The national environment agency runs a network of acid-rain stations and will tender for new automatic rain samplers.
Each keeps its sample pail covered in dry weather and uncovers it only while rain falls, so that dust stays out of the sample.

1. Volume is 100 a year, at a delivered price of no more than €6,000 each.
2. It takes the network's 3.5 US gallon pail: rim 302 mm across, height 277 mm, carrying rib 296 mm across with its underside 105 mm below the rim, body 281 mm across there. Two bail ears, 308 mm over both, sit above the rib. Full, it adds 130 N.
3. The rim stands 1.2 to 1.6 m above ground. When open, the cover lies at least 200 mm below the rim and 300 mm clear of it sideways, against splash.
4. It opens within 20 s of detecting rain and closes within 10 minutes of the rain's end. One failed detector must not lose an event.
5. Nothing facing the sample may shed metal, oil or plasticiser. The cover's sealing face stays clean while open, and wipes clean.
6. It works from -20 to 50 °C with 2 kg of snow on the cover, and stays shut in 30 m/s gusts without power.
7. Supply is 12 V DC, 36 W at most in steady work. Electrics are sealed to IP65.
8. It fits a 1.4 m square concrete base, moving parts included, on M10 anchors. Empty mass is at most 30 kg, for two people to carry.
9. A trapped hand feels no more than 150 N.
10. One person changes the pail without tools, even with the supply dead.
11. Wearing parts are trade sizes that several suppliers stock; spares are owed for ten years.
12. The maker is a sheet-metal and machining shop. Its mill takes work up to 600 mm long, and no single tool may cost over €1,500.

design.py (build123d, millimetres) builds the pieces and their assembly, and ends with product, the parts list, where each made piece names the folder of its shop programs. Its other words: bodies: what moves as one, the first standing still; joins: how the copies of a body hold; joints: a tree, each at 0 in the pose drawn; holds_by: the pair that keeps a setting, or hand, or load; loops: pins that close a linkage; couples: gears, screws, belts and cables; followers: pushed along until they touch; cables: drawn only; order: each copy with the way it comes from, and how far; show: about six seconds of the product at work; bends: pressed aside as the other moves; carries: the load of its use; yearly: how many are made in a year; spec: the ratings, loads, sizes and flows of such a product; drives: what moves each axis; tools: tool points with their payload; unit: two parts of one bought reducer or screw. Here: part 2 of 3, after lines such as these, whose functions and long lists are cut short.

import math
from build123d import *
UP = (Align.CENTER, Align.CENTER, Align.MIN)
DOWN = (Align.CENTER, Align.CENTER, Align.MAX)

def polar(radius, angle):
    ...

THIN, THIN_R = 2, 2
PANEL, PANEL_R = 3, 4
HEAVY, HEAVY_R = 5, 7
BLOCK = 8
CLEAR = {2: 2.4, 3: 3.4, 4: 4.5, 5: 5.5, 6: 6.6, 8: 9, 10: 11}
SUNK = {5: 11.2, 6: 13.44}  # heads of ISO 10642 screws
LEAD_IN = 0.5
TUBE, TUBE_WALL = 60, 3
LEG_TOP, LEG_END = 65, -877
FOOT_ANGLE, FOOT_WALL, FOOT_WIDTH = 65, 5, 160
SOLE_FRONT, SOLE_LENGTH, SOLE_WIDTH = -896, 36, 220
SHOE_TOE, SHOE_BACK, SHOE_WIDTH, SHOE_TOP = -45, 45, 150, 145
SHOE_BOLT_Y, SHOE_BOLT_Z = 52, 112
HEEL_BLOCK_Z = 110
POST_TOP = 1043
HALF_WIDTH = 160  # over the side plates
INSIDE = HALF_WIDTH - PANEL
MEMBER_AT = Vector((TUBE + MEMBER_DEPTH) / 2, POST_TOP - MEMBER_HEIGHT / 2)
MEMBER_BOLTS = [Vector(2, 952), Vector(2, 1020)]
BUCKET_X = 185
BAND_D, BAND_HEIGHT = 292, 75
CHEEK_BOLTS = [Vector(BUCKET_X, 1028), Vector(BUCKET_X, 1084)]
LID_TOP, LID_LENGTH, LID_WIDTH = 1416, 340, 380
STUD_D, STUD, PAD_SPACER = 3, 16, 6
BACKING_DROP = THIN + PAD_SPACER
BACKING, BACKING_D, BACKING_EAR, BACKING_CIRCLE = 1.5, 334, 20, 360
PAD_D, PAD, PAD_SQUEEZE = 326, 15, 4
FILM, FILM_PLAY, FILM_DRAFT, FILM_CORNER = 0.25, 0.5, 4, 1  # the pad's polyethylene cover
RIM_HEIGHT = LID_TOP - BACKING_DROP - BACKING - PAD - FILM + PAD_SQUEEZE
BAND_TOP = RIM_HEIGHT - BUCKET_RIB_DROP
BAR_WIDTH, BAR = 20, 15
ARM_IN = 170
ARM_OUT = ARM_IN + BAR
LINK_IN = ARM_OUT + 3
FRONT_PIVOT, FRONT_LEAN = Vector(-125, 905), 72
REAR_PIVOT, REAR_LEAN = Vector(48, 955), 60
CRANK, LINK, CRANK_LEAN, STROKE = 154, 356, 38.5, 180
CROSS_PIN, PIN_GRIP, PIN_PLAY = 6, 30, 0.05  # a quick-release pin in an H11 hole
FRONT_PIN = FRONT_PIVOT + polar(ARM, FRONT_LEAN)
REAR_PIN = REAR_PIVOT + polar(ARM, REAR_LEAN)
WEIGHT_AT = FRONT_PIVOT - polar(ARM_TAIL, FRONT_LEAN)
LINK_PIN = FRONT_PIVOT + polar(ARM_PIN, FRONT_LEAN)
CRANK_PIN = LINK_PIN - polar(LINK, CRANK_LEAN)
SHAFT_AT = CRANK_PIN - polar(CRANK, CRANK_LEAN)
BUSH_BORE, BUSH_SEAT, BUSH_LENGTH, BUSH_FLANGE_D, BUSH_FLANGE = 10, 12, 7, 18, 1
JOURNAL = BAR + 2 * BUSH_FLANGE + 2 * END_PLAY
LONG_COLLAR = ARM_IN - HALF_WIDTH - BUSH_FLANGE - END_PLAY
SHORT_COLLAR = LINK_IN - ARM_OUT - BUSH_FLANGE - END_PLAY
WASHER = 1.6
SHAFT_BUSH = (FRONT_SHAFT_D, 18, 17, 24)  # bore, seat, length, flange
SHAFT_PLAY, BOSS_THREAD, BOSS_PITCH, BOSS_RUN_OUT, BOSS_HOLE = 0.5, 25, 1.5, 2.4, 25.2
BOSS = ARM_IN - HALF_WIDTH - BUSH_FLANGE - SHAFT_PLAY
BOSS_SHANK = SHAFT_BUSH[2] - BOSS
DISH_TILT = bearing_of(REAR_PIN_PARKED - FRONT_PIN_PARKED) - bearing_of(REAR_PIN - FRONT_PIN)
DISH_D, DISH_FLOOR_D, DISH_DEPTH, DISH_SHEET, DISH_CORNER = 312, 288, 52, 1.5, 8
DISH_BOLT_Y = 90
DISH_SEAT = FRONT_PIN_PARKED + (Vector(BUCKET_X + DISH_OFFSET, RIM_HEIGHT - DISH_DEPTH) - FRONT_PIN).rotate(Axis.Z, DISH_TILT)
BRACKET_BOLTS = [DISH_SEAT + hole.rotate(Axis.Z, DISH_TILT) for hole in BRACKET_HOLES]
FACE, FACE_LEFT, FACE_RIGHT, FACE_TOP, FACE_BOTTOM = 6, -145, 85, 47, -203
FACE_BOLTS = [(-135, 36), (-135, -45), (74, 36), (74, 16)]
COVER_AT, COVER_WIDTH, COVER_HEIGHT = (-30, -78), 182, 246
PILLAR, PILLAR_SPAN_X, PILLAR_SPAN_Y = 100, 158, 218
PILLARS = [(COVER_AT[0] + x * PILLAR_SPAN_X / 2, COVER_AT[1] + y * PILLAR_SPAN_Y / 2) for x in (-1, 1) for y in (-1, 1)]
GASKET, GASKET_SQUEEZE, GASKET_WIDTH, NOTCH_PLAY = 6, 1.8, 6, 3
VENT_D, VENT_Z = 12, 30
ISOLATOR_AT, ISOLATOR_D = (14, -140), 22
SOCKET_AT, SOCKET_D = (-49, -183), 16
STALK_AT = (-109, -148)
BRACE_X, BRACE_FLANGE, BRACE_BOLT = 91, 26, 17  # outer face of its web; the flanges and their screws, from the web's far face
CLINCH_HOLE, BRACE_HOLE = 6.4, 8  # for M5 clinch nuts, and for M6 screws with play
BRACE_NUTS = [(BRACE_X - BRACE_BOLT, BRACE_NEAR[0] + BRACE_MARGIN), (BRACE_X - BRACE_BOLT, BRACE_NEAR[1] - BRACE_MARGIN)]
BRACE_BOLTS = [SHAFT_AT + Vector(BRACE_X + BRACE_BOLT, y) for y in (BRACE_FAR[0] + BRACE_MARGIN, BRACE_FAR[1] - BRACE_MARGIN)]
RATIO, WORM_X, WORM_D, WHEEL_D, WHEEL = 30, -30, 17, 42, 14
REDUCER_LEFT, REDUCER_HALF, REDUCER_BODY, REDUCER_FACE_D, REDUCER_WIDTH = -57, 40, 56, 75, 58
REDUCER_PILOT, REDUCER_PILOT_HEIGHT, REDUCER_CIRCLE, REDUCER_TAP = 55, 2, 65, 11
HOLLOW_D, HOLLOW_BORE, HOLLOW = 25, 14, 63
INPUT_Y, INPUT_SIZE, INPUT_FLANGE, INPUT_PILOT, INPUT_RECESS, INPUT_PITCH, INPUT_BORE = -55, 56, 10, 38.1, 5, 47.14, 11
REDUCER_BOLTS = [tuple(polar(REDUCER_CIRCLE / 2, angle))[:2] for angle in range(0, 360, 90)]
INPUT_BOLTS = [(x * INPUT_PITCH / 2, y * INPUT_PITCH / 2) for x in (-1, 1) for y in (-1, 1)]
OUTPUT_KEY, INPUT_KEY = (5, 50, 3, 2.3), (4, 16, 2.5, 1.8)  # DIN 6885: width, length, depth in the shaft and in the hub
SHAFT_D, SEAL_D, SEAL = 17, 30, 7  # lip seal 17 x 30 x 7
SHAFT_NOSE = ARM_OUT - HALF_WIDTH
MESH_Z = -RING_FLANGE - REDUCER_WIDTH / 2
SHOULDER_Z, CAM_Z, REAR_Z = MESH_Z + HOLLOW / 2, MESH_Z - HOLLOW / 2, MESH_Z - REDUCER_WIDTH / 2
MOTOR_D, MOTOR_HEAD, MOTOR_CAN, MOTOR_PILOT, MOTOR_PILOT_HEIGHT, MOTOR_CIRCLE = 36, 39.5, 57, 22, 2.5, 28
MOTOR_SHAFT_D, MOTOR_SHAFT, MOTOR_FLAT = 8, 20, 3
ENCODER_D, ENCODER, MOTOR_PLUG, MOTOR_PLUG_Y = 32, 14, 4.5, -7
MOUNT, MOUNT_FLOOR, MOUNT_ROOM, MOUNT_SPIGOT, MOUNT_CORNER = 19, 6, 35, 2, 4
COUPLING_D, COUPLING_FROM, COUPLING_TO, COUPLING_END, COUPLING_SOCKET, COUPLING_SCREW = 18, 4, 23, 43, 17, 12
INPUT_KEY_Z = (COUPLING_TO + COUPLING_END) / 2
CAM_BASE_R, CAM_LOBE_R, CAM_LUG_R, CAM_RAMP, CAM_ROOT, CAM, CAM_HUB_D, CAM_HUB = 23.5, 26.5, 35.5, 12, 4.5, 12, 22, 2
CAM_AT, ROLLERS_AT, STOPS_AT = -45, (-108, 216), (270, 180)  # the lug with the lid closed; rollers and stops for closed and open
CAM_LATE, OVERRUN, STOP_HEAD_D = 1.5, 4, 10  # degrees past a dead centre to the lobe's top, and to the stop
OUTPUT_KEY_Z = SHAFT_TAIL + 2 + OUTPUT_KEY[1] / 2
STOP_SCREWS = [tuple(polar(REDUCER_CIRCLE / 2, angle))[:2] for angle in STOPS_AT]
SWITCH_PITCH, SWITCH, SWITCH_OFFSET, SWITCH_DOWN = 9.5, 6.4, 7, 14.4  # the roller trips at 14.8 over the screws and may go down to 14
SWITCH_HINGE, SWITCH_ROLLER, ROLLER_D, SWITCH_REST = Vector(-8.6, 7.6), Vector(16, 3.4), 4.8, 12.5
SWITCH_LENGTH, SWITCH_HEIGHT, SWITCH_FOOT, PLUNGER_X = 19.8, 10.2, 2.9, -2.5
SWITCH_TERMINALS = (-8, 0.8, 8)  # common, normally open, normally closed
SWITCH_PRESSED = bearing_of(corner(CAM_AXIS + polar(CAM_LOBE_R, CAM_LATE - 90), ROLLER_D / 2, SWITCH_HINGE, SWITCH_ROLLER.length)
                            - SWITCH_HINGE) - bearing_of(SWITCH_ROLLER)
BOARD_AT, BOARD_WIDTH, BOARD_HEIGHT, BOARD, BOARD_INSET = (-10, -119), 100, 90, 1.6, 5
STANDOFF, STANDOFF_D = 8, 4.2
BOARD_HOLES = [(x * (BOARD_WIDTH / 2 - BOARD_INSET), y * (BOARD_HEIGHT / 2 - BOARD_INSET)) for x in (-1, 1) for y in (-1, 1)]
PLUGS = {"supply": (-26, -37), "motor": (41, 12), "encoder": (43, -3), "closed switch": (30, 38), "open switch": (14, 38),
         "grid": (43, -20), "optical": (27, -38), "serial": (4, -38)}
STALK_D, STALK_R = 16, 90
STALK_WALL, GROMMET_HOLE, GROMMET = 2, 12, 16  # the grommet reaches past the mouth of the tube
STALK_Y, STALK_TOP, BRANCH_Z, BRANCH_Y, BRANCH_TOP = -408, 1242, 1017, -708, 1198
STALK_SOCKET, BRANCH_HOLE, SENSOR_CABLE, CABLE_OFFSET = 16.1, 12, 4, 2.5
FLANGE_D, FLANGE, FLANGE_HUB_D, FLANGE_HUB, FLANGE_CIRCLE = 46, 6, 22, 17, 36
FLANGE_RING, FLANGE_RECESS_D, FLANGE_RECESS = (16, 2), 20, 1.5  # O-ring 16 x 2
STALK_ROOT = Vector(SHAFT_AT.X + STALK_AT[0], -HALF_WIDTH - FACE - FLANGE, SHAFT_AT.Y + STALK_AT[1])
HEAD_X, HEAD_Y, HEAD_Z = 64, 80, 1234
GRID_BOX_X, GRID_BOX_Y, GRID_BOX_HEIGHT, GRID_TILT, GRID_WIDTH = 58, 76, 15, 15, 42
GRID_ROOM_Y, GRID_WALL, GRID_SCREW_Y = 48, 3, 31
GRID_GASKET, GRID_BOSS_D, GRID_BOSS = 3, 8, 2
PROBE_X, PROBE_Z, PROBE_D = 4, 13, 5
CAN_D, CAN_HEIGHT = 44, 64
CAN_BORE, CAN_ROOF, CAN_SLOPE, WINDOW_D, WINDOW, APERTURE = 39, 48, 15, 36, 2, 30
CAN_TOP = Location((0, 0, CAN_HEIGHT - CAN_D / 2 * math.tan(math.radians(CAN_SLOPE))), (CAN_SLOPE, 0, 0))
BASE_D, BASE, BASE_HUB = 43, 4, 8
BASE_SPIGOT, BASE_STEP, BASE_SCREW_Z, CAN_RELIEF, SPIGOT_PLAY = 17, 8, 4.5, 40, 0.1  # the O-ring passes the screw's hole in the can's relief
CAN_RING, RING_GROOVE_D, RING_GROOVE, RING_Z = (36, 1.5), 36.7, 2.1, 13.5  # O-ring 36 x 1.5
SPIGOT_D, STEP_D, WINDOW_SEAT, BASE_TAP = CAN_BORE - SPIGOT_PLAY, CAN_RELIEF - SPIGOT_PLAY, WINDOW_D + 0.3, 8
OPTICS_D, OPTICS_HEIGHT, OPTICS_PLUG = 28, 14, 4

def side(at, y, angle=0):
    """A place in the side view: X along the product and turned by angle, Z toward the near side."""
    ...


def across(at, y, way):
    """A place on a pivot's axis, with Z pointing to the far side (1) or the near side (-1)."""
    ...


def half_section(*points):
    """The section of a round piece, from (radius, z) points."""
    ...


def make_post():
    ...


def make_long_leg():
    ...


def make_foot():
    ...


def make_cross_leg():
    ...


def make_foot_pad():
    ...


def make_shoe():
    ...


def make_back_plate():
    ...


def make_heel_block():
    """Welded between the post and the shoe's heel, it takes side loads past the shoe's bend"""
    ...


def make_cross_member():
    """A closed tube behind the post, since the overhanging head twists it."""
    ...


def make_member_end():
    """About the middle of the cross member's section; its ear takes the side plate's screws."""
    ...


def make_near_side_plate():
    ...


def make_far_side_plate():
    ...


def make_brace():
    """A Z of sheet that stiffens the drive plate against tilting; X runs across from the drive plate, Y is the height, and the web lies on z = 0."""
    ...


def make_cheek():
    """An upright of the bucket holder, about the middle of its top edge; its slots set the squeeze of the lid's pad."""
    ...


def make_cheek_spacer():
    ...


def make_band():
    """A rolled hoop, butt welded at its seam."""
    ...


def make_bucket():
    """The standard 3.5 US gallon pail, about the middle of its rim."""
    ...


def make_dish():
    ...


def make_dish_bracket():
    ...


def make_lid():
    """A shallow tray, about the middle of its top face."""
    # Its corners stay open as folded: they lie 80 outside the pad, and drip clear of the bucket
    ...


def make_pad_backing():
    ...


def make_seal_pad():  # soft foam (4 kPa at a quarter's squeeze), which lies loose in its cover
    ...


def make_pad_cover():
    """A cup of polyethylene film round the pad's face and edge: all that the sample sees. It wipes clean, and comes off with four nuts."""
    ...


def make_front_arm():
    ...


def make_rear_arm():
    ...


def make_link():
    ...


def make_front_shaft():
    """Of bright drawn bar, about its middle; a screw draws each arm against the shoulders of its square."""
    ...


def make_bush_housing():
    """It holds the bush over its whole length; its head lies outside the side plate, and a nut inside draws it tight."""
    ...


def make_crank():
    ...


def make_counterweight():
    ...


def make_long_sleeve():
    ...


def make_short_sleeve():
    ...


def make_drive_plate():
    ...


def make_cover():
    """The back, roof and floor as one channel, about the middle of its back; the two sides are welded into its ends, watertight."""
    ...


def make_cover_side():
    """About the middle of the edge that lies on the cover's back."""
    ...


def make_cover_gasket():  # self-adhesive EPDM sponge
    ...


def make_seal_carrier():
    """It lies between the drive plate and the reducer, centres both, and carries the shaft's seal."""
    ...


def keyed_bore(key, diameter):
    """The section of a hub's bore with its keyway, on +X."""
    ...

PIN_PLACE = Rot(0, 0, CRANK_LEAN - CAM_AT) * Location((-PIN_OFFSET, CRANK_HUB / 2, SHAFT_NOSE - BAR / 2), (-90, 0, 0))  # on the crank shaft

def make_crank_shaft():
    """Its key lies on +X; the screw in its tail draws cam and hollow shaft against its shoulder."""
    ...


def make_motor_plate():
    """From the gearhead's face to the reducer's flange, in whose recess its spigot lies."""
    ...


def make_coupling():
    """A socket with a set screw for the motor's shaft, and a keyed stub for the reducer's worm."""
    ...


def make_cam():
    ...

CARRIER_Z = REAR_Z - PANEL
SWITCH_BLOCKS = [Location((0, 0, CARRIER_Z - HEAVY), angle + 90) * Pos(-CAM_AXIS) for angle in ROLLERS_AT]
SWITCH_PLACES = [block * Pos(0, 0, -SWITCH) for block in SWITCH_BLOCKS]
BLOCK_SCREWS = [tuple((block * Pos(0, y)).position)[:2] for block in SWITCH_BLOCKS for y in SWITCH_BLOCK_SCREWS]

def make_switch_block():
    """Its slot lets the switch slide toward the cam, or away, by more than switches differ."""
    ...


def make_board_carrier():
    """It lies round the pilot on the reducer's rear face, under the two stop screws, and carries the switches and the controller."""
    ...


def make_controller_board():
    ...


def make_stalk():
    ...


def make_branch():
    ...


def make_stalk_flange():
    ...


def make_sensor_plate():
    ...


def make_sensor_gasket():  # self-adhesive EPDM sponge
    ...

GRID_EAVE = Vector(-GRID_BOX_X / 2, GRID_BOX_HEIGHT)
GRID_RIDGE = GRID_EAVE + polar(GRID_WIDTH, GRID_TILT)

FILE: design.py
GRID_SEAT = Location(((GRID_EAVE + GRID_RIDGE).X / 2, 0, (GRID_EAVE + GRID_RIDGE).Y / 2), (0, -GRID_TILT, 0))


def make_grid_housing():
    """A pitched roof; the grid board lies on the long slope and sheds its water."""
    half = GRID_BOX_X / 2
    with BuildPart() as housing:
        with BuildSketch(Plane.XZ):
            with BuildLine():
                Polyline((-half, 0), (half, 0), (half, GRID_BOX_HEIGHT), GRID_RIDGE, GRID_EAVE, close=True)
            make_face()
        extrude(amount=GRID_BOX_Y / 2, both=True)
        Box(GRID_BOX_X - 2 * GRID_WALL, GRID_ROOM_Y, GRID_BOX_HEIGHT - GRID_WALL, align=UP, mode=Mode.SUBTRACT)
        with Locations((GRID_SEAT.position.X, 0)):  # room for the parts under the board
            Box(GRID_RIDGE.X + half - 2 * GRID_WALL, GRID_ROOM_Y, GRID_RIDGE.Y, align=UP, mode=Mode.SUBTRACT)
        with GridLocations(0, 2 * GRID_SCREW_Y, 1, 2):  # bosses for tapping screws, which set the gasket's squeeze
            Cylinder(GRID_BOSS_D / 2, GRID_BOSS, align=DOWN)
            Hole(2.8 / 2, 13 - GRID_BOSS)
        with Locations(Location((PROBE_X, -GRID_BOX_Y / 2, PROBE_Z), (90, 0, 0))):
            Hole(PROBE_D / 2 + 0.1, GRID_BOX_Y / 2)
    return housing.part


def make_grid_board():
    with BuildPart() as board:
        Box(GRID_WIDTH, GRID_BOX_Y, BOARD, align=UP)
    return board.part


def make_optical_base():
    bore, socket, spigot = STALK_D / 2 - STALK_WALL, STALK_SOCKET / 2, SPIGOT_D / 2
    with BuildPart() as base:
        revolve(half_section((bore, 0), (socket, 0), (socket, LEAD_IN - BASE - BASE_HUB), (socket + LEAD_IN, -BASE - BASE_HUB), (FLANGE_HUB_D / 2, -BASE - BASE_HUB),
                             (FLANGE_HUB_D / 2, -BASE), (BASE_D / 2, -BASE), (BASE_D / 2, 0), (STEP_D / 2, 0), (STEP_D / 2, BASE_STEP - LEAD_IN), (spigot, BASE_STEP),
                             (spigot, BASE_SPIGOT - LEAD_IN), (spigot - LEAD_IN, BASE_SPIGOT), (bore, BASE_SPIGOT)))
        with Locations((0, 0, RING_Z - RING_GROOVE / 2)):
            add(make_ring(RING_GROOVE_D, STEP_D, RING_GROOVE), mode=Mode.SUBTRACT)
        with Locations(Location((0, STEP_D / 2, BASE_SCREW_Z), (-90, 0, 0))):
            Hole(3 / 2, BASE_TAP)  # M3
    return base.part


def make_optical_can():
    """Its top slopes, so that water and snow run off the window."""
    r, bore, relief = CAN_D / 2, CAN_BORE / 2, CAN_RELIEF / 2
    with BuildPart() as can:
        revolve(half_section((relief + LEAD_IN, 0), (r, 0), (r, CAN_HEIGHT + 1), (0, CAN_HEIGHT + 1), (0, CAN_ROOF), (bore, CAN_ROOF),
                             (bore, BASE_STEP + 2), (relief, BASE_STEP), (relief, LEAD_IN)))
        split(bisect_by=Plane(CAN_TOP), keep=Keep.BOTTOM)
        with Locations(CAN_TOP):
            CounterBoreHole(APERTURE / 2, WINDOW_SEAT / 2, WINDOW, CAN_HEIGHT - CAN_ROOF)
        with Locations(Location((0, r, BASE_SCREW_Z), (-90, 0, 0))):
            Hole(CLEAR[3] / 2, r - bore + 1)
    return can.part


def make_window():
    with BuildPart() as window:
        Cylinder(WINDOW_D / 2, WINDOW, align=UP)
    return window.part


# ---------------------------------------------------------------- bought parts


def hexagon(flats):
    with BuildSketch() as outline:
        RegularPolygon(flats / 2, 6, major_radius=False)
    return outline.sketch


def make_ring(bore, outside, height):
    with BuildPart() as ring:
        Cylinder(outside / 2, height, align=UP)
        Hole(bore / 2)
    return ring.part


def make_screw(d, length, head="button"):
    """ISO 7380 button, ISO 4762 cap, ISO 10642 countersunk, ISO 4026 set, or a pan-head tapping screw."""
    wide, high = {"button": (1.75 * d if d > 5 else 1.9 * d, 0.55 * d), "cap": (1.9 * d if d < 6 else STOP_HEAD_D, d), "pan": (1.9 * d, 0.8 * d)}.get(head, (d, 0))
    with BuildPart() as screw:
        Cylinder(d / 2, length, align=DOWN)
        chamfer(screw.edges().sort_by(Axis.Z)[0], 0.1 * d)
        if head == "sunk":
            Cone(d / 2, SUNK[d] / 2, (SUNK[d] - d) / 2, align=DOWN)
        elif high:
            Cylinder(wide / 2, high, align=UP)
            fillet(screw.edges().sort_by(Axis.Z)[-1], high * (0.1 if head == "cap" else 0.8))
        extrude(Pos(0, 0, high) * hexagon(0.5 * d if head == "set" else 0.62 * d), amount=-0.4 * d, mode=Mode.SUBTRACT)
    return screw.part


def make_bolt(d, length, flats, high):
    with BuildPart() as bolt:
        extrude(hexagon(flats), amount=high)
        Cylinder(d / 2, length, align=DOWN)
    return bolt.part


def make_nut(d, flats, high, collar=0):
    with BuildPart() as nut:
        extrude(hexagon(flats), amount=high)
        if collar:
            Cylinder(0.46 * flats, high + collar, align=UP)  # holds the nylon insert
        Hole(d / 2)
    return nut.part


def make_bush(bore, outside, length, flange):
    with BuildPart() as bush:
        Cylinder(outside / 2, length - BUSH_FLANGE, align=DOWN)
        chamfer(bush.edges().sort_by(Axis.Z)[0], LEAD_IN)
        Cylinder(flange / 2, BUSH_FLANGE, align=UP)
        Hole(bore / 2)
    return bush.part


def make_o_ring(bore, cord):
    with BuildPart() as ring:
        Torus((bore + cord) / 2, cord / 2)
    return ring.part


def make_shaft_seal():
    r, out = SHAFT_D / 2, SEAL_D / 2
    with BuildPart() as seal:
        revolve(half_section((r + 1.5, 0), (out - 0.4, 0), (out, 0.4), (out, SEAL - 0.4), (out - 0.4, SEAL), (out - 1.5, SEAL), (out - 1.5, 2),
                             (r + 2.2, 2), (r + 2.5, 6.5), (r + 1.5, 6.5), (r - 0.1, 5), (r + 1.4, 2)))
    return seal.part


def make_key(width, length, *depths):
    with BuildPart() as key:
        with BuildSketch():
            SlotOverall(length, width)
        extrude(amount=width)
    return key.part


def make_release_pin():  # with its button and its balls, locked, as one
    with BuildPart() as pin:
        revolve(half_section((0, 0), (6, 0), (6, 2), (4.5, 5), (4.5, 9), (7, 13), (7, 15), (3, 15), (3, 18), (0, 18)))
        Cylinder(CROSS_PIN / 2, PIN_GRIP + 7, align=DOWN)
        chamfer(pin.edges().sort_by(Axis.Z)[0], 0.9)
        with Locations((0, -2.2, -PIN_GRIP - 1), (0, 2.2, -PIN_GRIP - 1)):
            Sphere(1.3)
    return pin.part


def make_clinch_nut():
    with BuildPart() as nut:
        Cylinder(8.7 / 2, 2, align=UP)
        Cylinder(CLINCH_HOLE / 2, 0.9, align=DOWN)
        Hole(5 / 2)
    return nut.part


def make_reducer_case():
    """About the middle of its output shaft."""
    # Its bearings, oil seals, ribs and foot holes are not drawn
    with BuildPart() as case:
        with BuildSketch():
            with Locations((REDUCER_LEFT, 0)):
                RectangleRounded(REDUCER_HALF - REDUCER_LEFT, 2 * REDUCER_HALF, 6, align=(Align.MIN, Align.CENTER))
        extrude(amount=REDUCER_BODY / 2, both=True)
        Cylinder(REDUCER_FACE_D / 2, REDUCER_WIDTH)
        Cylinder(REDUCER_PILOT / 2, REDUCER_WIDTH + 2 * REDUCER_PILOT_HEIGHT)
        with Locations(Location((WORM_X, INPUT_Y, 0), (-90, 0, 0))):
            Box(INPUT_SIZE, INPUT_SIZE, INPUT_FLANGE, align=UP)
            Cylinder(22, -INPUT_Y - REDUCER_HALF, align=UP)
            Hole(INPUT_PILOT / 2, INPUT_RECESS)
            Hole(WORM_D / 2 + 0.05, REDUCER_HALF - INPUT_Y - 8)
            with Locations(*INPUT_BOLTS):
                Hole(5 / 2, INPUT_FLANGE)
        Cylinder(WHEEL_D / 2 + 1, WHEEL + 0.2, mode=Mode.SUBTRACT)
        Hole(HOLLOW_D / 2 + 0.05)
        with Locations(*[(x, y, way * REDUCER_WIDTH / 2) for x, y in REDUCER_BOLTS for way in (-1, 1)]):
            Hole(6 / 2, REDUCER_TAP)
    return case.part


def make_reducer_worm():  # its thread is not drawn
    with BuildPart() as worm:
        Cylinder(WORM_D / 2, REDUCER_HALF - INPUT_Y - INPUT_RECESS - 8.1, align=UP)
        extrude(keyed_bore(INPUT_KEY, INPUT_BORE), amount=23, mode=Mode.SUBTRACT)
    return worm.part


def make_reducer_wheel():  # the throated bronze wheel on its hollow shaft; its teeth are not drawn
    with BuildPart() as wheel:
        Cylinder(HOLLOW_D / 2, HOLLOW)
        Cylinder(WHEEL_D / 2, WHEEL)
        extrude(keyed_bore(OUTPUT_KEY, HOLLOW_BORE), amount=HOLLOW / 2, both=True, mode=Mode.SUBTRACT)
    return wheel.part


def make_stud():
    with BuildPart() as stud:
        Cylinder(STUD_D / 2, STUD, align=UP)
        chamfer(stud.edges().sort_by(Axis.Z)[-1], 0.35)
    return stud.part


def make_pillar():
    with BuildPart() as pillar:
        extrude(hexagon(8), amount=PILLAR)
        Cylinder(5 / 2, FACE, align=DOWN)
        with Locations((0, 0, PILLAR)):
            Hole(5 / 2, 12)
    return pillar.part


def make_tube_plug():
    inside = TUBE - 2 * TUBE_WALL
    with BuildPart() as plug:
        Box(TUBE, TUBE, 5, align=UP)
        chamfer(plug.edges().group_by(Axis.Z)[-1], 1.5)
        Box(inside - 2.4, inside - 2.4, 17, align=DOWN)
        with Locations(*[(0, 0, -4 * k) for k in range(1, 5)]):
            Box(inside + 0.08, inside + 0.08, 0.9)  # ribs, as squeezed
        Box(inside - 5.6, inside - 5.6, 17, align=DOWN, mode=Mode.SUBTRACT)
    return plug.part


def make_motor_gearhead():
    with BuildPart() as head:
        Cylinder(MOTOR_D / 2, MOTOR_HEAD, align=DOWN)
        chamfer(head.edges().filter_by(GeomType.CIRCLE), 0.4)
        Cylinder(MOTOR_PILOT / 2, MOTOR_PILOT_HEIGHT, align=UP)
        with PolarLocations(MOTOR_CIRCLE / 2, 4, 45):
            Hole(3 / 2, 7)
        Hole(MOTOR_SHAFT_D / 2 + 0.1, 7)
    return head.part


def make_motor_can():
    end = -MOTOR_HEAD - MOTOR_CAN
    with BuildPart() as motor:
        with Locations((0, 0, end)):
            Cylinder(MOTOR_D / 2 - 0.1, MOTOR_CAN, align=UP)
            fillet(motor.edges().group_by(Axis.Z)[0], 1)
            Cylinder(ENCODER_D / 2, ENCODER, align=DOWN)  # the encoder under its cap
        with Locations((0, MOTOR_PLUG_Y, end - ENCODER - MOTOR_PLUG)):  # six-way socket for motor and encoder
            Box(15, 5, MOTOR_PLUG, align=UP)
            Box(13, 3.6, 3.5, align=UP, mode=Mode.SUBTRACT)
    return motor.part


def make_motor_shaft():
    with BuildPart() as shaft:
        with Locations((0, 0, MOTOR_SHAFT)):
            Cylinder(MOTOR_SHAFT_D / 2, MOTOR_SHAFT + 7, align=DOWN)
        chamfer(shaft.edges().sort_by(Axis.Z)[-1], 0.4)
        with Locations((MOTOR_FLAT, 0, MOTOR_SHAFT)):
            Box(MOTOR_SHAFT_D, MOTOR_SHAFT_D, 15, align=(Align.MIN, Align.CENTER, Align.MAX), mode=Mode.SUBTRACT)
    return shaft.part


def make_switch_case():
    top = SWITCH_HEIGHT - SWITCH_FOOT
    with BuildPart() as case:
        with Locations((0, top - SWITCH_HEIGHT / 2)):
            Box(SWITCH_LENGTH, SWITCH_HEIGHT, SWITCH, align=UP)
        chamfer(case.edges().filter_by(Axis.Z), 0.4)
        with GridLocations(SWITCH_PITCH, 0, 2, 1):
            Hole(2.35 / 2)
        with Locations((PLUNGER_X, top - 1.4, SWITCH / 2)):
            Box(2.9, 2.8, 2.1, mode=Mode.SUBTRACT)  # the plunger's guide
        with Locations((SWITCH_HINGE.X, SWITCH_HINGE.Y, SWITCH / 2)):
            Hole(0.65, 1.9)  # groove for the lever's hinge
        with BuildSketch(Plane.XY.offset(SWITCH - 1.2)):
            with Locations((0, top - SWITCH_HEIGHT / 2)):
                Rectangle(SWITCH_LENGTH, SWITCH_HEIGHT)
                Rectangle(SWITCH_LENGTH - 0.4, SWITCH_HEIGHT - 0.4, mode=Mode.SUBTRACT)
        extrude(amount=0.15, mode=Mode.SUBTRACT)  # joint of case and cover
    return case.part


def make_switch_lever():
    """At rest, in the frame of the case."""
    foot = SWITCH_HEIGHT - SWITCH_FOOT - 1
    under = (PLUNGER_X - SWITCH_HINGE.X) * math.tan(math.radians(SWITCH_REST)) + SWITCH_HINGE.Y - 0.1
    with BuildPart() as lever:
        with Locations(Location((SWITCH_HINGE.X, SWITCH_HINGE.Y, SWITCH / 2), SWITCH_REST)):
            Cylinder(0.6, 3.6)
            Box(SWITCH_ROLLER.X, 0.3, 3.6, align=(Align.MIN, Align.CENTER, Align.CENTER))
            with Locations(*[(SWITCH_ROLLER.X, SWITCH_ROLLER.Y / 2 + 0.3, z) for z in (-1.65, 1.65)]):
                Box(2, SWITCH_ROLLER.Y + 0.9, 0.3)  # ears
            with Locations(SWITCH_ROLLER):
                Cylinder(ROLLER_D / 2, 3)
                Cylinder(0.6, 4)
        with Locations(Location((PLUNGER_X, foot, SWITCH / 2), (-90, 0, 0))):
            Cylinder(1, under - foot, align=UP)  # the plunger, which follows the lever
    return lever.part


def make_switch_terminals():
    with BuildPart() as tabs:
        with Locations(*[(x, -SWITCH_FOOT - 3.2, SWITCH / 2) for x in SWITCH_TERMINALS]):
            Box(0.5, 6.4, 3.2)
            with Locations(Location((0, -1, 0), (0, 90, 0))):
                Hole(0.8, 1)  # solder eye
    return tabs.part


def make_isolator():
    with BuildPart() as isolator:
        Cylinder(18, 4, align=UP)
        Cylinder(ISOLATOR_D / 2, 30, align=DOWN)
        with Locations((-5, 0, -30), (5, 0, -30)):
            Box(0.8, 6.3, 8, align=DOWN)  # tabs
        Hole(3.05, 12)
    return isolator.part


def make_isolator_knob():
    with BuildPart() as knob:
        Cone(17, 15, 8, align=UP)
        Box(8, 28, 15, align=UP)
        fillet(knob.edges().group_by(Axis.Z)[-1], 2)
        Cylinder(3, 16, align=DOWN)
    return knob.part


def make_socket():
    with BuildPart() as socket:
        Cylinder(12, 3, align=UP)
        Cylinder(9.5, 14, align=UP)
        Cylinder(SOCKET_D / 2, 18, align=DOWN)
        with Locations((0, 0, 4)):
            Cylinder(7, 10, align=UP, mode=Mode.SUBTRACT)
            with Locations((0, 7)):
                Box(2, 2.4, 10, align=UP)  # key
            with PolarLocations(4, 5, 54):
                Cylinder(0.75, 7, align=UP)  # pins
        with Locations((0, 0, -18)):
            with PolarLocations(4, 5, 54):
                Cylinder(1, 4, align=DOWN)  # solder cups
    return socket.part


def make_vent():
    with BuildPart() as vent:
        extrude(hexagon(17), amount=3)
        Cylinder(7.5, 7, align=UP)
        Cylinder(VENT_D / 2, 8, align=DOWN)
        Cylinder(3, 8, align=DOWN, mode=Mode.SUBTRACT)
    return vent.part


def make_grommet():
    """It is slit to each hole, and goes round the leads once their plugs are through; the stalk's flange traps its collar."""
    # The slits close as it is pressed into the drive plate, and are not drawn
    with BuildPart() as grommet:
        Cylinder(GROMMET_HOLE / 2 + 0.5, GROMMET, align=UP)
        with Locations((0, 0, FACE)):
            Cylinder(FLANGE_RING[0] / 2 - 0.5, FLANGE_RECESS, align=UP)
        with GridLocations(2 * CABLE_OFFSET, 0, 2, 1):
            Hole(SENSOR_CABLE / 2)
    return grommet.part


def make_air_probe():
    with BuildPart() as probe:
        Cylinder(5, 9, align=UP)
        fillet(probe.edges().sort_by(Axis.Z)[-1], 3)
        Cylinder(PROBE_D / 2, 12, align=DOWN)
    return probe.part


def make_optics():
    """Its gel pad couples slanting infrared beams into the window, whose outer face reflects them until a drop lies on it."""
    # The module's body and socket only
    with BuildPart() as optics:
        Cylinder(OPTICS_D / 2, OPTICS_HEIGHT, align=DOWN)
        Box(7.5, 4.3, OPTICS_HEIGHT + OPTICS_PLUG, align=DOWN)
    return optics.part


# ---------------------------------------------------------------- places

SIDES = (-1, 1)  # near, far
FLIP = Rot(180, 0, 0)
HOUSING = side(SHAFT_AT, -HALF_WIDTH)
SHAFT = HOUSING * Rot(0, 0, CAM_AT)
WORM_AXIS = HOUSING * Pos(WORM_X, 0, MESH_Z) * Rot(-90, 0, 0)
MOTOR = WORM_AXIS * Pos(0, 0, INPUT_Y - MOUNT)
COVER = HOUSING * Pos(*COVER_AT, -PILLAR - THIN)
CONTROLLER = HOUSING * Pos(*BOARD_AT, REAR_Z - STANDOFF) * Rot(0, 180, 0)
DISH = side(DISH_SEAT, 0, DISH_TILT) * Rot(-90, 0, 0)
LID = Pos(BUCKET_X, 0, LID_TOP)
STALK_FOOT = HOUSING * Pos(*STALK_AT, FACE)
HEAD = Pos(STALK_ROOT.X, STALK_Y, HEAD_Z)
GRID_BOX = HEAD * Pos(0, 0, BLOCK + GRID_BOSS)
GRID = GRID_BOX * GRID_SEAT * Pos(0, 0, BOARD) * FLIP
CAN = Pos(STALK_ROOT.X, BRANCH_Y, BRANCH_TOP)
WINDOW_PLACE = CAN * CAN_TOP * Pos(0, 0, -WINDOW)
LEVER_ANGLES = (SWITCH_PRESSED, SWITCH_REST)

# Pivots, by the face on which the sleeve's collar stands; Z runs through the arm
FRONT_PIVOTS, REAR_PIVOTS = ([across(at, way * HALF_WIDTH, way) for way in SIDES] for at in (FRONT_PIVOT, REAR_PIVOT))
LID_PIVOTS = [across(at, way * LINK_IN, -way) for at in (FRONT_PIN, REAR_PIN) for way in SIDES]
LINK_PIVOTS = [across(at, -ARM_OUT, -1) for at in (CRANK_PIN, LINK_PIN)]
LONG, SHORT = LONG_COLLAR + JOURNAL, SHORT_COLLAR + JOURNAL
BAR_FACES = [place * Pos(0, 0, ARM_IN - HALF_WIDTH) for place in REAR_PIVOTS] + [place * Pos(0, 0, LINK_IN - ARM_OUT) for place in LID_PIVOTS + LINK_PIVOTS]

# Screwed joints of the head, by the face under the screw's head, and what they grip
MEMBER_JOINTS = [(across(at, way * HALF_WIDTH, way), PANEL + BLOCK) for at in MEMBER_BOLTS for way in SIDES]
BRACKET_JOINTS = [(across(at, way * HALF_WIDTH, way), 2 * PANEL) for at in BRACKET_BOLTS for way in SIDES]
DISH_JOINTS = [(DISH * Pos(0, way * DISH_BOLT_Y, DISH_SHEET), DISH_SHEET + PANEL) for way in SIDES]
CHEEK_JOINTS = [(across(at, way * HALF_WIDTH, way), 2 * PANEL + BLOCK) for at in CHEEK_BOLTS for way in SIDES]
BRACE_JOINTS = [across(at, HALF_WIDTH, 1) for at in BRACE_BOLTS]
NUT_SEATS = ([place * Pos(0, 0, -grip) * FLIP for place, grip in MEMBER_JOINTS + CHEEK_JOINTS + BRACKET_JOINTS + DISH_JOINTS]
             + [place * Pos(0, 0, SHORT) for place in LID_PIVOTS])
SHOE_JOINTS = [Location((SHOE_BACK - HEAVY, way * SHOE_BOLT_Y, SHOE_BOLT_Z), (0, -90, 0)) for way in SIDES]
LID_STUDS = [LID * Pos(polar(BACKING_CIRCLE / 2, angle)) * FLIP for angle in range(45, 360, 90)]
BOARD_STANDOFFS = [CONTROLLER * Pos(x, y, -STANDOFF) for x, y in BOARD_HOLES]

if __name__ == "__main__":
    cheek, spacer, front_arm, rear_arm, weight = make_cheek(), make_cheek_spacer(), make_front_arm(), make_rear_arm(), make_counterweight()
    long_sleeve, short_sleeve, boss, member_end = make_long_sleeve(), make_short_sleeve(), make_bush_housing(), make_member_end()
    bush, shaft_bush, washer = make_bush(BUSH_BORE, BUSH_SEAT, BUSH_LENGTH, BUSH_FLANGE_D), make_bush(*SHAFT_BUSH), make_ring(6.4, 18, WASHER)
    switch_case, switch_lever, switch_terminals = make_switch_case(), make_switch_lever(), make_switch_terminals()
    standoff, pillar, stud, pad_spacer = make_ring(3, STANDOFF_D, STANDOFF), make_pillar(), make_stud(), make_ring(3.2, 6, PAD_SPACER)
    cover_side, switch_block, clinch_nut, boss_nut = make_cover_side(), make_switch_block(), make_clinch_nut(), make_nut(BOSS_THREAD, 30, 3.5)
    m10_bolt, m10_washer, m10_nut = make_bolt(10, 30, 16, 6.4), make_ring(10.5, 20, 2), make_nut(10, 16, 8.4, 3)
    m8x30, m6x40, m6x35, m6x25, m6x16 = make_screw(8, 30), make_screw(6, 40), make_screw(6, 35), make_screw(6, 25), make_screw(6, 16)
    m6x20, m6x12, m5x16, m5x12_sunk = make_screw(6, 20, "sunk"), make_screw(6, 12, "cap"), make_screw(5, 16, "sunk"), make_screw(5, 12, "sunk")
    m5x30, m5x12, m4x12, m4x8, m3_washer = make_screw(5, 30), make_screw(5, 12), make_screw(4, 12), make_screw(4, 8), make_ring(3.2, 9, 0.8)
    m3x12, m3x8, m2x10, tapping = make_screw(3, 12), make_screw(3, 8), make_screw(2, 10, "cap"), make_screw(3.5, 19, "pan")
    m6_nut, m5_nut, m3_nut, sealing_washer = make_nut(6, 10, 5.2, 1.8), make_nut(5, 8, 4.7, 1.5), make_nut(3, 5.5, 2.4, 1.6), make_ring(5.3, 10, 1)

    assembly = Compound(children=[
        Location((LEG_END, 0, LEG_TOP - TUBE / 2), (0, 90, 0)) * make_long_leg(),  # Long leg-1
        Location((LEG_END - FOOT_WALL, 0, LEG_TOP + FOOT_WALL), (-90, 0, 0)) * make_foot(),  # Foot-1
        Pos(SOLE_FRONT + SOLE_LENGTH / 2, 0, 0) * make_foot_pad(),  # Foot pad-1
        Pos(0, 0, LEG_TOP) * make_shoe(),  # Shoe-1
        Pos(0, 0, LEG_TOP + HEAVY) * make_post(),  # Post-1
        Pos(0, 0, POST_TOP) * make_tube_plug(),  # Post plug-1
        Pos(TUBE / 2, 0, HEEL_BLOCK_Z) * make_heel_block(),  # Heel block-1
        side(MEMBER_AT, 0) * make_cross_member(),  # Cross member-1
        *[side(MEMBER_AT, y) * member_end for y in (BLOCK - INSIDE, INSIDE)],  # Member end
        Plane.YZ.offset(SHOE_BACK).location * make_back_plate(),  # Back plate-1
        Location((SHOE_BACK + HEAVY, 0, 0), (90, 0, 0)) * make_cross_leg(),  # Cross leg-1
        *[place * Pos(0, 0, z) * m10_washer for z in (0, -2 * HEAVY - 2) for place in SHOE_JOINTS],  # Shoe washer
        *[place * Pos(0, 0, 2) * m10_bolt for place in SHOE_JOINTS],  # Shoe bolt
        *[place * Pos(0, 0, -2 * HEAVY - 2) * FLIP * m10_nut for place in SHOE_JOINTS],  # Shoe nut
        side(FRONT_PIVOT, -HALF_WIDTH) * make_near_side_plate(),  # Near side plate-1
        side(FRONT_PIVOT, HALF_WIDTH) * make_far_side_plate(),  # Far side plate-1
        DISH * make_dish_bracket(),  # Dish bracket-1
        DISH * make_dish(),  # Dish-1
        *[side(Vector(BUCKET_X, BAND_TOP), y) * cheek for y in (-BAND_D / 2, BAND_D / 2 + PANEL)],  # Cheek
        *[side((CHEEK_BOLTS[0] + CHEEK_BOLTS[1]) / 2, y) * spacer for y in (BLOCK - INSIDE, INSIDE)],  # Cheek spacer
        Pos(BUCKET_X, 0, BAND_TOP) * make_band(),  # Band-1
        Pos(BUCKET_X, 0, RIM_HEIGHT) * make_bucket(),  # Bucket-1
        *[place * m6x16 for place, grip in BRACKET_JOINTS + DISH_JOINTS],  # Dish screw
        *[place * m6x25 for place, grip in MEMBER_JOINTS + CHEEK_JOINTS],  # Frame screw
        *[place * washer for place in NUT_SEATS],  # Wide washer
        *[place * Pos(0, 0, WASHER) * m6_nut for place in NUT_SEATS],  # Lock nut
        side(FRONT_PIVOT, 0, FRONT_LEAN) * make_front_shaft(),  # Front shaft-1
        *[place * boss for place in FRONT_PIVOTS],  # Bush housing
        *[place * Pos(0, 0, -PANEL) * FLIP * boss_nut for place in FRONT_PIVOTS],  # Housing nut, thread lock
        *[place * Pos(0, 0, BOSS) * shaft_bush for place in FRONT_PIVOTS],  # Shaft bush
        *[side(FRONT_PIVOT, y, FRONT_LEAN) * front_arm for y in (-ARM_IN, ARM_OUT)],  # Front arm
        *[side(REAR_PIVOT, y, REAR_LEAN) * rear_arm for y in (-ARM_IN, ARM_OUT)],  # Rear arm

        *[across(WEIGHT_AT, way * ARM_IN, way) * weight for way in SIDES],  # Counterweight
        *[across(WEIGHT_AT, way * ARM_OUT, way) * m8x30 for way in SIDES],  # Weight screw, thread lock
        side(CRANK_PIN, -LINK_IN, CRANK_LEAN) * make_link(),  # Link-1
        side(SHAFT_AT, -ARM_IN, CRANK_LEAN) * make_crank(),  # Crank-1
        *[face * end * bush for face in BAR_FACES for end in (FLIP, Pos(0, 0, BAR))],  # Bush
        *[place * long_sleeve for place in REAR_PIVOTS],  # Long sleeve
        *[place * short_sleeve for place in LID_PIVOTS + LINK_PIVOTS],  # Short sleeve
        *[place * Pos(0, 0, LONG) * washer for place in REAR_PIVOTS],  # Wide washer
        *[place * Pos(0, 0, SHORT) * washer for place in LINK_PIVOTS],  # Wide washer
        *[place * Pos(0, 0, SHAFT_NOSE) * washer for place in FRONT_PIVOTS],  # Wide washer
        *[place * Pos(0, 0, SHAFT_NOSE + WASHER) * m6x25 for place in FRONT_PIVOTS],  # Shaft screw, thread lock
        *[place * Pos(0, 0, LONG + WASHER) * m6x40 for place in REAR_PIVOTS],  # Rear pivot screw, thread lock
        *[place * Pos(0, 0, -THIN) * FLIP * m6x35 for place in LID_PIVOTS],  # Lid screw
        *[place * Pos(0, 0, SHORT + WASHER) * m6x35 for place in LINK_PIVOTS],  # Link screw, thread lock
        LID * make_lid(),  # Lid-1
        LID * Pos(0, 0, -BACKING_DROP - BACKING) * make_pad_backing(),  # Pad backing-1
        LID * Pos(0, 0, -BACKING_DROP - BACKING - PAD) * make_seal_pad(),  # Seal pad-1
        LID * Pos(0, 0, -BACKING_DROP - BACKING) * FLIP * make_pad_cover(),  # Pad cover-1
        *[place * stud for place in LID_STUDS],  # Pad stud
        *[place * Pos(0, 0, THIN) * pad_spacer for place in LID_STUDS],  # Pad spacer
        *[place * Pos(0, 0, BACKING_DROP + BACKING + FILM) * m3_washer for place in LID_STUDS],  # Pad washer
        *[place * Pos(0, 0, BACKING_DROP + BACKING + FILM + 0.8) * m3_nut for place in LID_STUDS],  # Pad nut
        HOUSING * make_drive_plate(),  # Drive plate-1
        *[HOUSING * Pos(x, y, FACE) * m5x16 for x, y in FACE_BOLTS],  # Drive screw
        *[HOUSING * Pos(x, y, -PANEL) * FLIP * m5_nut for x, y in FACE_BOLTS],  # Drive nut
        HOUSING * Location((BRACE_X, 0, 0), (0, 90, 0)) * make_brace(),  # Brace-1
        *[HOUSING * Pos(x, y, -PANEL) * FLIP * clinch_nut for x, y in BRACE_NUTS],  # Clinch nut
        *[HOUSING * Pos(x, y, FACE) * m5x12_sunk for x, y in BRACE_NUTS],  # Clinch nut screw, thread lock
        *[place * m6x16 for place in BRACE_JOINTS],  # Brace screw
        *[place * Pos(0, 0, -2 * PANEL) * FLIP * washer for place in BRACE_JOINTS],  # Wide washer
        *[place * Pos(0, 0, -2 * PANEL - WASHER) * FLIP * m6_nut for place in BRACE_JOINTS],  # Lock nut
        HOUSING * make_seal_carrier(),  # Seal carrier-1
        HOUSING * Pos(0, 0, SEAL) * FLIP * make_shaft_seal(),  # Shaft seal-1
        HOUSING * Pos(0, 0, MESH_Z) * make_reducer_case(),  # Reducer-1
        SHAFT * Pos(0, 0, MESH_Z) * make_reducer_wheel(),  # Reducer wheel-1
        WORM_AXIS * Pos(0, 0, INPUT_Y + INPUT_RECESS) * make_reducer_worm(),  # Reducer worm-1
        *[HOUSING * Pos(x, y, FACE) * m6x20 for x, y in REDUCER_BOLTS],  # Reducer screw, thread lock
        SHAFT * make_crank_shaft(),  # Crank shaft-1
        SHAFT * PIN_PLACE * make_release_pin(),  # Release pin-1
        SHAFT * Location((HOLLOW_BORE / 2 - OUTPUT_KEY[2], 0, OUTPUT_KEY_Z), (0, 90, 0)) * make_key(*OUTPUT_KEY),  # Key-1
        MOTOR * make_motor_plate(),  # Motor plate-1
        MOTOR * make_motor_gearhead(),  # Motor gearhead-1
        MOTOR * make_motor_can(),  # Motor-1
        MOTOR * make_motor_shaft(),  # Motor shaft-1
        MOTOR * make_coupling(),  # Coupling-1
        MOTOR * Location((MOTOR_FLAT + 6, 0, COUPLING_SCREW), (0, 90, 0)) * make_screw(4, 6, "set"),  # Set screw, thread lock-1
        MOTOR * Location((INPUT_BORE / 2 - INPUT_KEY[2], 0, INPUT_KEY_Z), (0, 90, 0)) * make_key(*INPUT_KEY),  # Input key-1
        *[MOTOR * Pos(0, 0, MOUNT_FLOOR) * Pos(polar(MOTOR_CIRCLE / 2, angle)) * m3x12 for angle in range(45, 360, 90)],  # Motor screw, thread lock
        *[MOTOR * Pos(x, y) * FLIP * m5x30 for x, y in INPUT_BOLTS],  # Motor plate screw, thread lock
        SHAFT * Pos(0, 0, CAM_Z) * make_cam(),  # Cam-1
        SHAFT * Pos(0, 0, CAM_Z - CAM_HUB - CAM) * FLIP * washer,  # Wide washer-27
        SHAFT * Pos(0, 0, CAM_Z - CAM_HUB - CAM - WASHER) * FLIP * m5x12,  # Cam screw, thread lock-1
        HOUSING * Pos(0, 0, CARRIER_Z) * make_board_carrier(),  # Board carrier-1
        *[HOUSING * Pos(x, y, CARRIER_Z) * FLIP * m6x12 for x, y in STOP_SCREWS],  # Stop screw, thread lock
        *[HOUSING * place * switch_block for place in SWITCH_BLOCKS],  # Switch block
        *[HOUSING * Pos(x, y, CARRIER_Z - HEAVY) * FLIP * m4x8 for x, y in BLOCK_SCREWS],  # Block screw, thread lock
        *[HOUSING * place * switch_case for place in SWITCH_PLACES],  # Limit switch
        *[HOUSING * place * Location(SWITCH_HINGE, angle - SWITCH_REST) * Pos(-SWITCH_HINGE) * switch_lever for place, angle in zip(SWITCH_PLACES, LEVER_ANGLES)],  # Switch lever
        *[HOUSING * place * switch_terminals for place in SWITCH_PLACES],  # Switch terminals
        *[HOUSING * place * Pos(way * SWITCH_PITCH / 2, 0) * FLIP * m2x10 for place in SWITCH_PLACES for way in SIDES],  # Switch screw
        CONTROLLER * make_controller_board(),  # Controller board-1
        *[place * standoff for place in BOARD_STANDOFFS],  # Standoff
        *[place * Pos(0, 0, STANDOFF + BOARD) * m3x8 for place in BOARD_STANDOFFS],  # Small screw
        HOUSING * Pos(*ISOLATOR_AT, FACE) * make_isolator(),  # Isolator-1
        HOUSING * Pos(*ISOLATOR_AT, FACE + 4) * make_isolator_knob(),  # Isolator knob-1
        HOUSING * Pos(*ISOLATOR_AT) * FLIP * make_nut(ISOLATOR_D, 25, 3),  # Isolator nut-1
        HOUSING * Pos(*SOCKET_AT, FACE) * make_socket(),  # Supply socket-1
        HOUSING * Pos(*SOCKET_AT) * FLIP * make_nut(SOCKET_D, 19, 2.5),  # Socket nut-1
        *[HOUSING * Pos(x, y) * FLIP * pillar for x, y in PILLARS],  # Pillar, thread lock
        HOUSING * Pos(*COVER_AT, -GASKET) * make_cover_gasket(),  # Cover gasket-1
        COVER * make_cover(),  # Cover-1
        *[COVER * Plane.YZ.offset(x).location * Pos(0, THIN) * cover_side for x in (-COVER_WIDTH / 2, COVER_WIDTH / 2 - THIN)],  # Cover side
        *[HOUSING * Pos(x, y, -PILLAR - THIN) * FLIP * sealing_washer for x, y in PILLARS],  # Sealing washer
        *[HOUSING * Pos(x, y, -PILLAR - THIN - 1) * FLIP * m5x12 for x, y in PILLARS],  # Cover screw
        COVER * Location((0, -COVER_HEIGHT / 2, VENT_Z), (90, 0, 0)) * make_vent(),  # Vent-1
        COVER * Location((0, THIN - COVER_HEIGHT / 2, VENT_Z), (-90, 0, 0)) * make_nut(VENT_D, 15, 2.8),  # Vent nut-1
        HOUSING * Pos(*STALK_AT) * make_grommet(),  # Cable grommet-1
        STALK_FOOT * Pos(0, 0, FLANGE_RECESS / 2) * make_o_ring(*FLANGE_RING),  # Stalk O-ring-1
        STALK_FOOT * make_stalk_flange(),  # Stalk flange-1
        *[STALK_FOOT * Pos(0, 0, FLANGE) * Pos(polar(FLANGE_CIRCLE / 2, angle)) * m4x12 for angle in range(45, 360, 90)],  # Flange screw, thread lock
        Pos(STALK_ROOT) * make_stalk(),  # Stalk-1
        Pos(STALK_ROOT.X, STALK_Y, BRANCH_Z) * make_branch(),  # Branch-1
        HEAD * make_sensor_plate(),  # Sensor plate-1
        HEAD * Pos(0, 0, BLOCK) * make_sensor_gasket(),  # Sensor gasket-1
        GRID_BOX * make_grid_housing(),  # Grid housing-1
        GRID * make_grid_board(),  # Rain grid board-1
        GRID_BOX * Location((PROBE_X, -GRID_BOX_Y / 2, PROBE_Z), (90, 0, 0)) * make_air_probe(),  # Air thermistor-1
        *[HEAD * Pos(0, way * GRID_SCREW_Y) * FLIP * tapping for way in SIDES],  # Grid screw
        CAN * make_optical_base(),  # Optical base-1
        CAN * Pos(0, 0, RING_Z) * make_o_ring(*CAN_RING),  # Can O-ring-1
        CAN * make_optical_can(),  # Optical can-1
        WINDOW_PLACE * make_window(),  # Window-1
        WINDOW_PLACE * make_optics(),  # Optical rain sensor-1
        CAN * Location((0, CAN_D / 2, BASE_SCREW_Z), (-90, 0, 0)) * m3x8,  # Small screw-5
    ])


# ---------------------------------------------------------------- product

NEAR, FAR, ABOVE, BELOW, LEFT, RIGHT = [0, -1, 0], [0, 1, 0], [0, 0, 1], [0, 0, -1], [-1, 0, 0], [1, 0, 0]
SHEET_ALLOY, BAR_ALLOY, STAINLESS, STALK_STEEL = "aluminium 5052-H32", "aluminium 6061-T6", "stainless steel 303", "stainless steel 304"
MOTOR_UNIT = "planetary gear motor 36 mm, 12 V, 110 rpm, 1.5 N m, encoder, suppressed with chokes and capacitors"
REDUCER_UNIT = "worm gearbox NMRV030, 30:1, self-locking, 20 N m, sealed for life, hollow output 14, input 11 with NEMA 23 flange"
SWITCH_UNIT = "subminiature microswitch with lever, roller, 20 x 10, 5 A, solder"
ISOLATOR_UNIT = "rotary isolator switch 22 mm, on-off with detents, 10 A 24 V DC, IP65"


def made(material, finish="aluminium", **more):
    return {"material": material, "finish": finish, **more}


def a2(name, **more):
    return {"bought": name, "material": "stainless steel 304", "finish": "stainless steel", **more}


def bought(name, material, finish, grams, *threads):
    return {"bought": name, "material": material, "finish": finish, "grams": grams, **({"threads": list(threads)} if threads else {})}


def thread(d, pitch, start, end, male=False):
    return {"male": male, "d": d, "pitch": pitch, "from": list(start), "to": list(end)}


def copies(piece, *numbers):
    return [f"{piece}-{n}" for n in numbers]


def bushes(*pivots):
    return copies("Bush", *[2 * pivot + end for pivot in pivots for end in (1, 2)])


def point(place, *local):
    return list((place * Pos(*local)).position)


def way_of(place, *local):
    return list((place * Pos(*local)).position - place.position)


def put(names, source=None, travel=40, **more):
    return {"put": [names] if isinstance(names, str) else names, **({"from": source, "travel": travel} if source else {}), **more}


def group(name, *steps):
    return {"group": name, "steps": list(steps)}


def hinge(name, on, moves, at, y, **more):
    return {"name": name, "type": "hinge", "on": on, "moves": moves, "at": [at.X, y, at.Y], "axis": NEAR, **more}


def cable(d, finish, *corners):
    """A cable on the frame, laid straight between its corners and rounded at each."""
    corners = [Vector(c) for c in corners]
    legs = [b - a for a, b in zip(corners, corners[1:])]
    room = [leg.length if k in (0, len(legs) - 1) else leg.length / 2 for k, leg in enumerate(legs)]
    through = [(corners[0], legs[0])]
    for k, at in enumerate(corners[1:-1]):
        if legs[k].get_angle(legs[k + 1]) > 1:
            set_back = min(STALK_R, room[k] - 1, room[k + 1] - 1)
            through += [(at - legs[k].normalized() * set_back, legs[k]), (at + legs[k + 1].normalized() * set_back, legs[k + 1])]
    through.append((corners[-1], legs[-1]))
    return {"d": d, "finish": finish, "through": [["frame", list(at), list(way.normalized())] for at, way in through]}


def in_housing(*corners):
    return [point(HOUSING, *c) for c in corners]


def plug(name, along, height):
    """From a pin of the controller, straight out of its plug: two corners in the housing's frame."""
    x, y = PLUGS[name]
    x, y = (x, y + along) if name in ("motor", "encoder", "grid") else (x + along, y)
    pad = (BOARD_AT[0] - x, BOARD_AT[1] + y)
    return [(*pad, REAR_Z - STANDOFF - BOARD), (*pad, -height)]


def supply_cup(angle, depth):
    cup = Vector(SOCKET_AT) + polar(4, angle)
    return [(cup.X, cup.Y, FACE - 22), (cup.X, cup.Y, -depth)]


def motor_lead(name, along, height, out, pin):
    """Round the carrier's edge, and from below into the motor's socket."""
    start, end = plug(name, along, height), INPUT_Y - MOUNT - MOTOR_HEAD - MOTOR_CAN - ENCODER - 1
    y, z, low = start[0][1], MESH_Z - MOTOR_PLUG_Y, end - 10
    return in_housing(*start, (out, y, -height), (out, y, z - pin), (out, low, z - pin), (WORM_X + pin, low, z), (WORM_X + pin, end, z))


def switch_lead(name, place, terminal, along, height):
    tag, clear = (point(place, SWITCH_TERMINALS[terminal], -reach, SWITCH / 2) for reach in (9.3, 17))
    return in_housing(*plug(name, along, height), (clear[0], clear[1], -height), clear, tag)


def stalk_lead(name, along, height, offset):
    """From the controller into the stalk, to one side of its axis."""
    start, x, y = plug(name, along, height), STALK_AT[0] + offset, STALK_AT[1]
    return in_housing(*start, (x, y, -height), (x, y, 0)) + [(STALK_ROOT.X + offset, STALK_Y, STALK_ROOT.Z)]


MADE = {
    "Long leg": made(BAR_ALLOY), "Foot": made(BAR_ALLOY), "Foot pad": made(SHEET_ALLOY), "Shoe": made(SHEET_ALLOY),
    "Post": made(BAR_ALLOY), "Heel block": made(BAR_ALLOY), "Cross member": made(BAR_ALLOY), "Member end": made(SHEET_ALLOY),
    "Back plate": made(SHEET_ALLOY), "Cross leg": made(BAR_ALLOY),
    "Near side plate": made(SHEET_ALLOY), "Far side plate": made(SHEET_ALLOY), "Dish bracket": made(SHEET_ALLOY),
    "Dish": made(SHEET_ALLOY, "#26252e paint"), "Cheek": made(SHEET_ALLOY), "Cheek spacer": made(SHEET_ALLOY), "Band": made(SHEET_ALLOY),
    "Front arm": made(BAR_ALLOY), "Rear arm": made(BAR_ALLOY), "Link": made(BAR_ALLOY), "Crank": made(BAR_ALLOY),
    "Front shaft": made(STAINLESS, "stainless steel"), "Bush housing": made(BAR_ALLOY, threads=[thread(BOSS_THREAD, BOSS_PITCH, (0, 0, -BOSS_SHANK), (0, 0, -BOSS_RUN_OUT), male=True)]),
    "Counterweight": made(STAINLESS, "stainless steel"), "Long sleeve": made(STAINLESS, "stainless steel"), "Short sleeve": made(STAINLESS, "stainless steel"),
    "Lid": made(SHEET_ALLOY), "Pad backing": made(SHEET_ALLOY), "Seal pad": made("foam", "white foam"), "Pad cover": made("LDPE", "#e6eaec plastic", flexible=True),
    "Drive plate": made(SHEET_ALLOY), "Brace": made(SHEET_ALLOY), "Cover": made(SHEET_ALLOY), "Cover side": made(SHEET_ALLOY), "Cover gasket": made("foam", "black foam"),
    "Seal carrier": made(BAR_ALLOY), "Motor plate": made(BAR_ALLOY), "Coupling": made(STAINLESS, "stainless steel"), "Crank shaft": made(STAINLESS, "stainless steel"),
    "Cam": made(BAR_ALLOY), "Switch block": made(SHEET_ALLOY), "Board carrier": made(SHEET_ALLOY), "Controller board": made("FR4", "green"),
    "Stalk": made(STALK_STEEL, "stainless steel"), "Branch": made(STALK_STEEL, "stainless steel"), "Stalk flange": made(STALK_STEEL, "stainless steel"),
    "Sensor plate": made(SHEET_ALLOY), "Sensor gasket": made("foam", "black foam"), "Grid housing": made("PA12", "black plastic"),
    "Rain grid board": made("FR4", "#c8b48a plastic"), "Optical base": made(BAR_ALLOY), "Optical can": made(BAR_ALLOY, "#26252e paint"),
    "Window": made("acrylic", "#1a1420 plastic"),
}

BOUGHT = {
    "Bucket": bought("sampling pail 3.5 US gallon, natural HDPE", "HDPE", "#e6eaec plastic", 700),
    "Post plug": bought("tube end plug or cap, plug for tube 60 x 60 x 2-3", "polyethylene", "light grey plastic", 19),
    "Shoe bolt": a2("ISO4017 M10x30"), "Shoe washer": a2("ISO7089 M10"), "Shoe nut": a2("ISO7040 M10"),
    "Dish screw": a2("ISO7380 M6x16"), "Frame screw": a2("ISO7380 M6x25"), "Lid screw": a2("ISO7380 M6x35"), "Lock nut": a2("ISO7040 M6"),
    "Rear pivot screw, thread lock": a2("ISO7380 M6x40"), "Link screw, thread lock": a2("ISO7380 M6x35"),
    "Shaft screw, thread lock": a2("ISO7380 M6x25"), "Weight screw, thread lock": a2("ISO7380 M8x30"),
    "Wide washer": a2("large washer ISO7093 M6, 18 x 1.6, stainless", grams=2.8),
    "Bush": bought("flanged plain bush 10 x 12 x 7, flange 18, plastic", "filled pa6 with solid lubricant", "light grey plastic", 0.56),
    "Shaft bush": bought("flanged plain bush 16 x 18 x 17, flange 24, plastic", "filled pa6 with solid lubricant", "light grey plastic", 1.6),
    "Housing nut, thread lock": a2("hex lock nut M25x1.5, 30 across flats, 3.5 high, stainless", grams=8.8, threads=[thread(BOSS_THREAD, BOSS_PITCH, (0, 0, 0), (0, 0, 3.5))]),
    "Stalk O-ring": {"bought": "ORING 16x2", "material": "rubber EPDM"}, "Can O-ring": {"bought": "ORING 36x1.5", "material": "rubber EPDM"},
    "Standoff": a2("STANDOFF M3x8"), "Pad stud": a2("STUD M3x16"), "Pad nut": a2("ISO10511 M3"),
    "Pad washer": a2("large washer ISO7093 M3, 9 x 0.8, stainless", grams=0.35),
    "Pad spacer": bought("aluminium round spacer M3 x 6, plain, outside 6", "aluminium", "aluminium", 0.33),
    "Small screw": a2("ISO7380 M3x8"), "Drive screw": a2("ISO10642 M5x16"), "Drive nut": a2("ISO7040 M5"),
    "Brace screw": a2("ISO7380 M6x16"), "Clinch nut": a2("CLINCH M5"), "Clinch nut screw, thread lock": a2("ISO10642 M5x12"),
    "Motor screw, thread lock": a2("ISO7380 M3x12"), "Motor plate screw, thread lock": a2("ISO7380 M5x30"),
    # Here and on the pillars, the thread lock also seals the drive plate's holes
    "Flange screw, thread lock": a2("ISO7380 M4x12"), "Reducer screw, thread lock": a2("ISO10642 M6x20"),
    "Cam screw, thread lock": a2("ISO7380 M5x12"), "Stop screw, thread lock": a2("ISO4762 M6x12"),
    "Block screw, thread lock": a2("ISO7380 M4x8"), "Set screw, thread lock": a2("ISO4026 M4x6"),
    "Switch screw": a2("ISO4762 M2x10"), "Cover screw": a2("ISO7380 M5x12"), "Grid screw": a2("TAPPING 3.5x19"),
    "Sealing washer": {"bought": "NYLON M5", "finish": "white plastic"},
    "Release pin": a2("quick-release pin 6 x 30 with locking balls and push button, stainless, 16 kN double shear", grams=19),
    "Key": bought("parallel key DIN6885 A 5 x 5 x 50, steel C45", "steel C45", "bright steel", 9.6),
    "Input key": bought("parallel key DIN6885 A 4 x 4 x 16, steel C45", "steel C45", "bright steel", 1.9),
    "Shaft seal": bought("rotary shaft seal 17 x 30 x 7, type A, nbr", "rubber", "black rubber", 7),
    "Reducer": bought(REDUCER_UNIT, "aluminium A380", "blue paint", 730,
                      *[thread(6, 1, (x, y, way * REDUCER_WIDTH / 2), (x, y, way * (REDUCER_WIDTH / 2 - REDUCER_TAP))) for x, y in REDUCER_BOLTS for way in SIDES],
                      *[thread(5, 0.8, (WORM_X + x, INPUT_Y, z), (WORM_X + x, INPUT_Y + INPUT_FLANGE, z)) for x, z in INPUT_BOLTS]),
    "Reducer worm": bought(REDUCER_UNIT, "case-hardening steel 16MnCr5", "steel", 140), "Reducer wheel": bought(REDUCER_UNIT, "phosphor bronze", "steel", 330),
    "Motor gearhead": bought(MOTOR_UNIT, "steel and zinc", "steel", 182,
                             *[thread(3, 0.5, hole, hole - Vector(0, 0, 7)) for hole in (polar(MOTOR_CIRCLE / 2, angle) for angle in range(45, 360, 90))]),
    "Motor": bought(MOTOR_UNIT, "zinc steel", "grey zinc steel", 227), "Motor shaft": bought(MOTOR_UNIT, "steel C45", "steel", 11),
    "Limit switch": bought(SWITCH_UNIT, "pbt", "black plastic", 1.3), "Switch lever": bought(SWITCH_UNIT, "stainless steel 301", "stainless steel", 0.25),
    "Switch terminals": bought(SWITCH_UNIT, "brass", "silver-plated", 0.28),
    # The isolator, the socket and the vent come with their own panel seals, which are not drawn
    "Isolator": bought(ISOLATOR_UNIT, "PA6-GF30", "black plastic", 28, thread(ISOLATOR_D, 1, (0, 0, 0), (0, 0, -14), male=True)),
    "Isolator knob": bought(ISOLATOR_UNIT, "PA6-GF30", "black plastic", 9),
    "Isolator nut": bought("thin panel nut M22x1, hexagon 25, 3 thick, brass", "brass", "nickel", 4.5, thread(ISOLATOR_D, 1, (0, 0, 0), (0, 0, 3))),
    "Supply socket": bought("circular panel connector M16, 5 pins, 60 V, 7 A, IP67", "PA6-GF30", "black plastic", 12, thread(SOCKET_D, 1, (0, 0, 0), (0, 0, -14), male=True)),
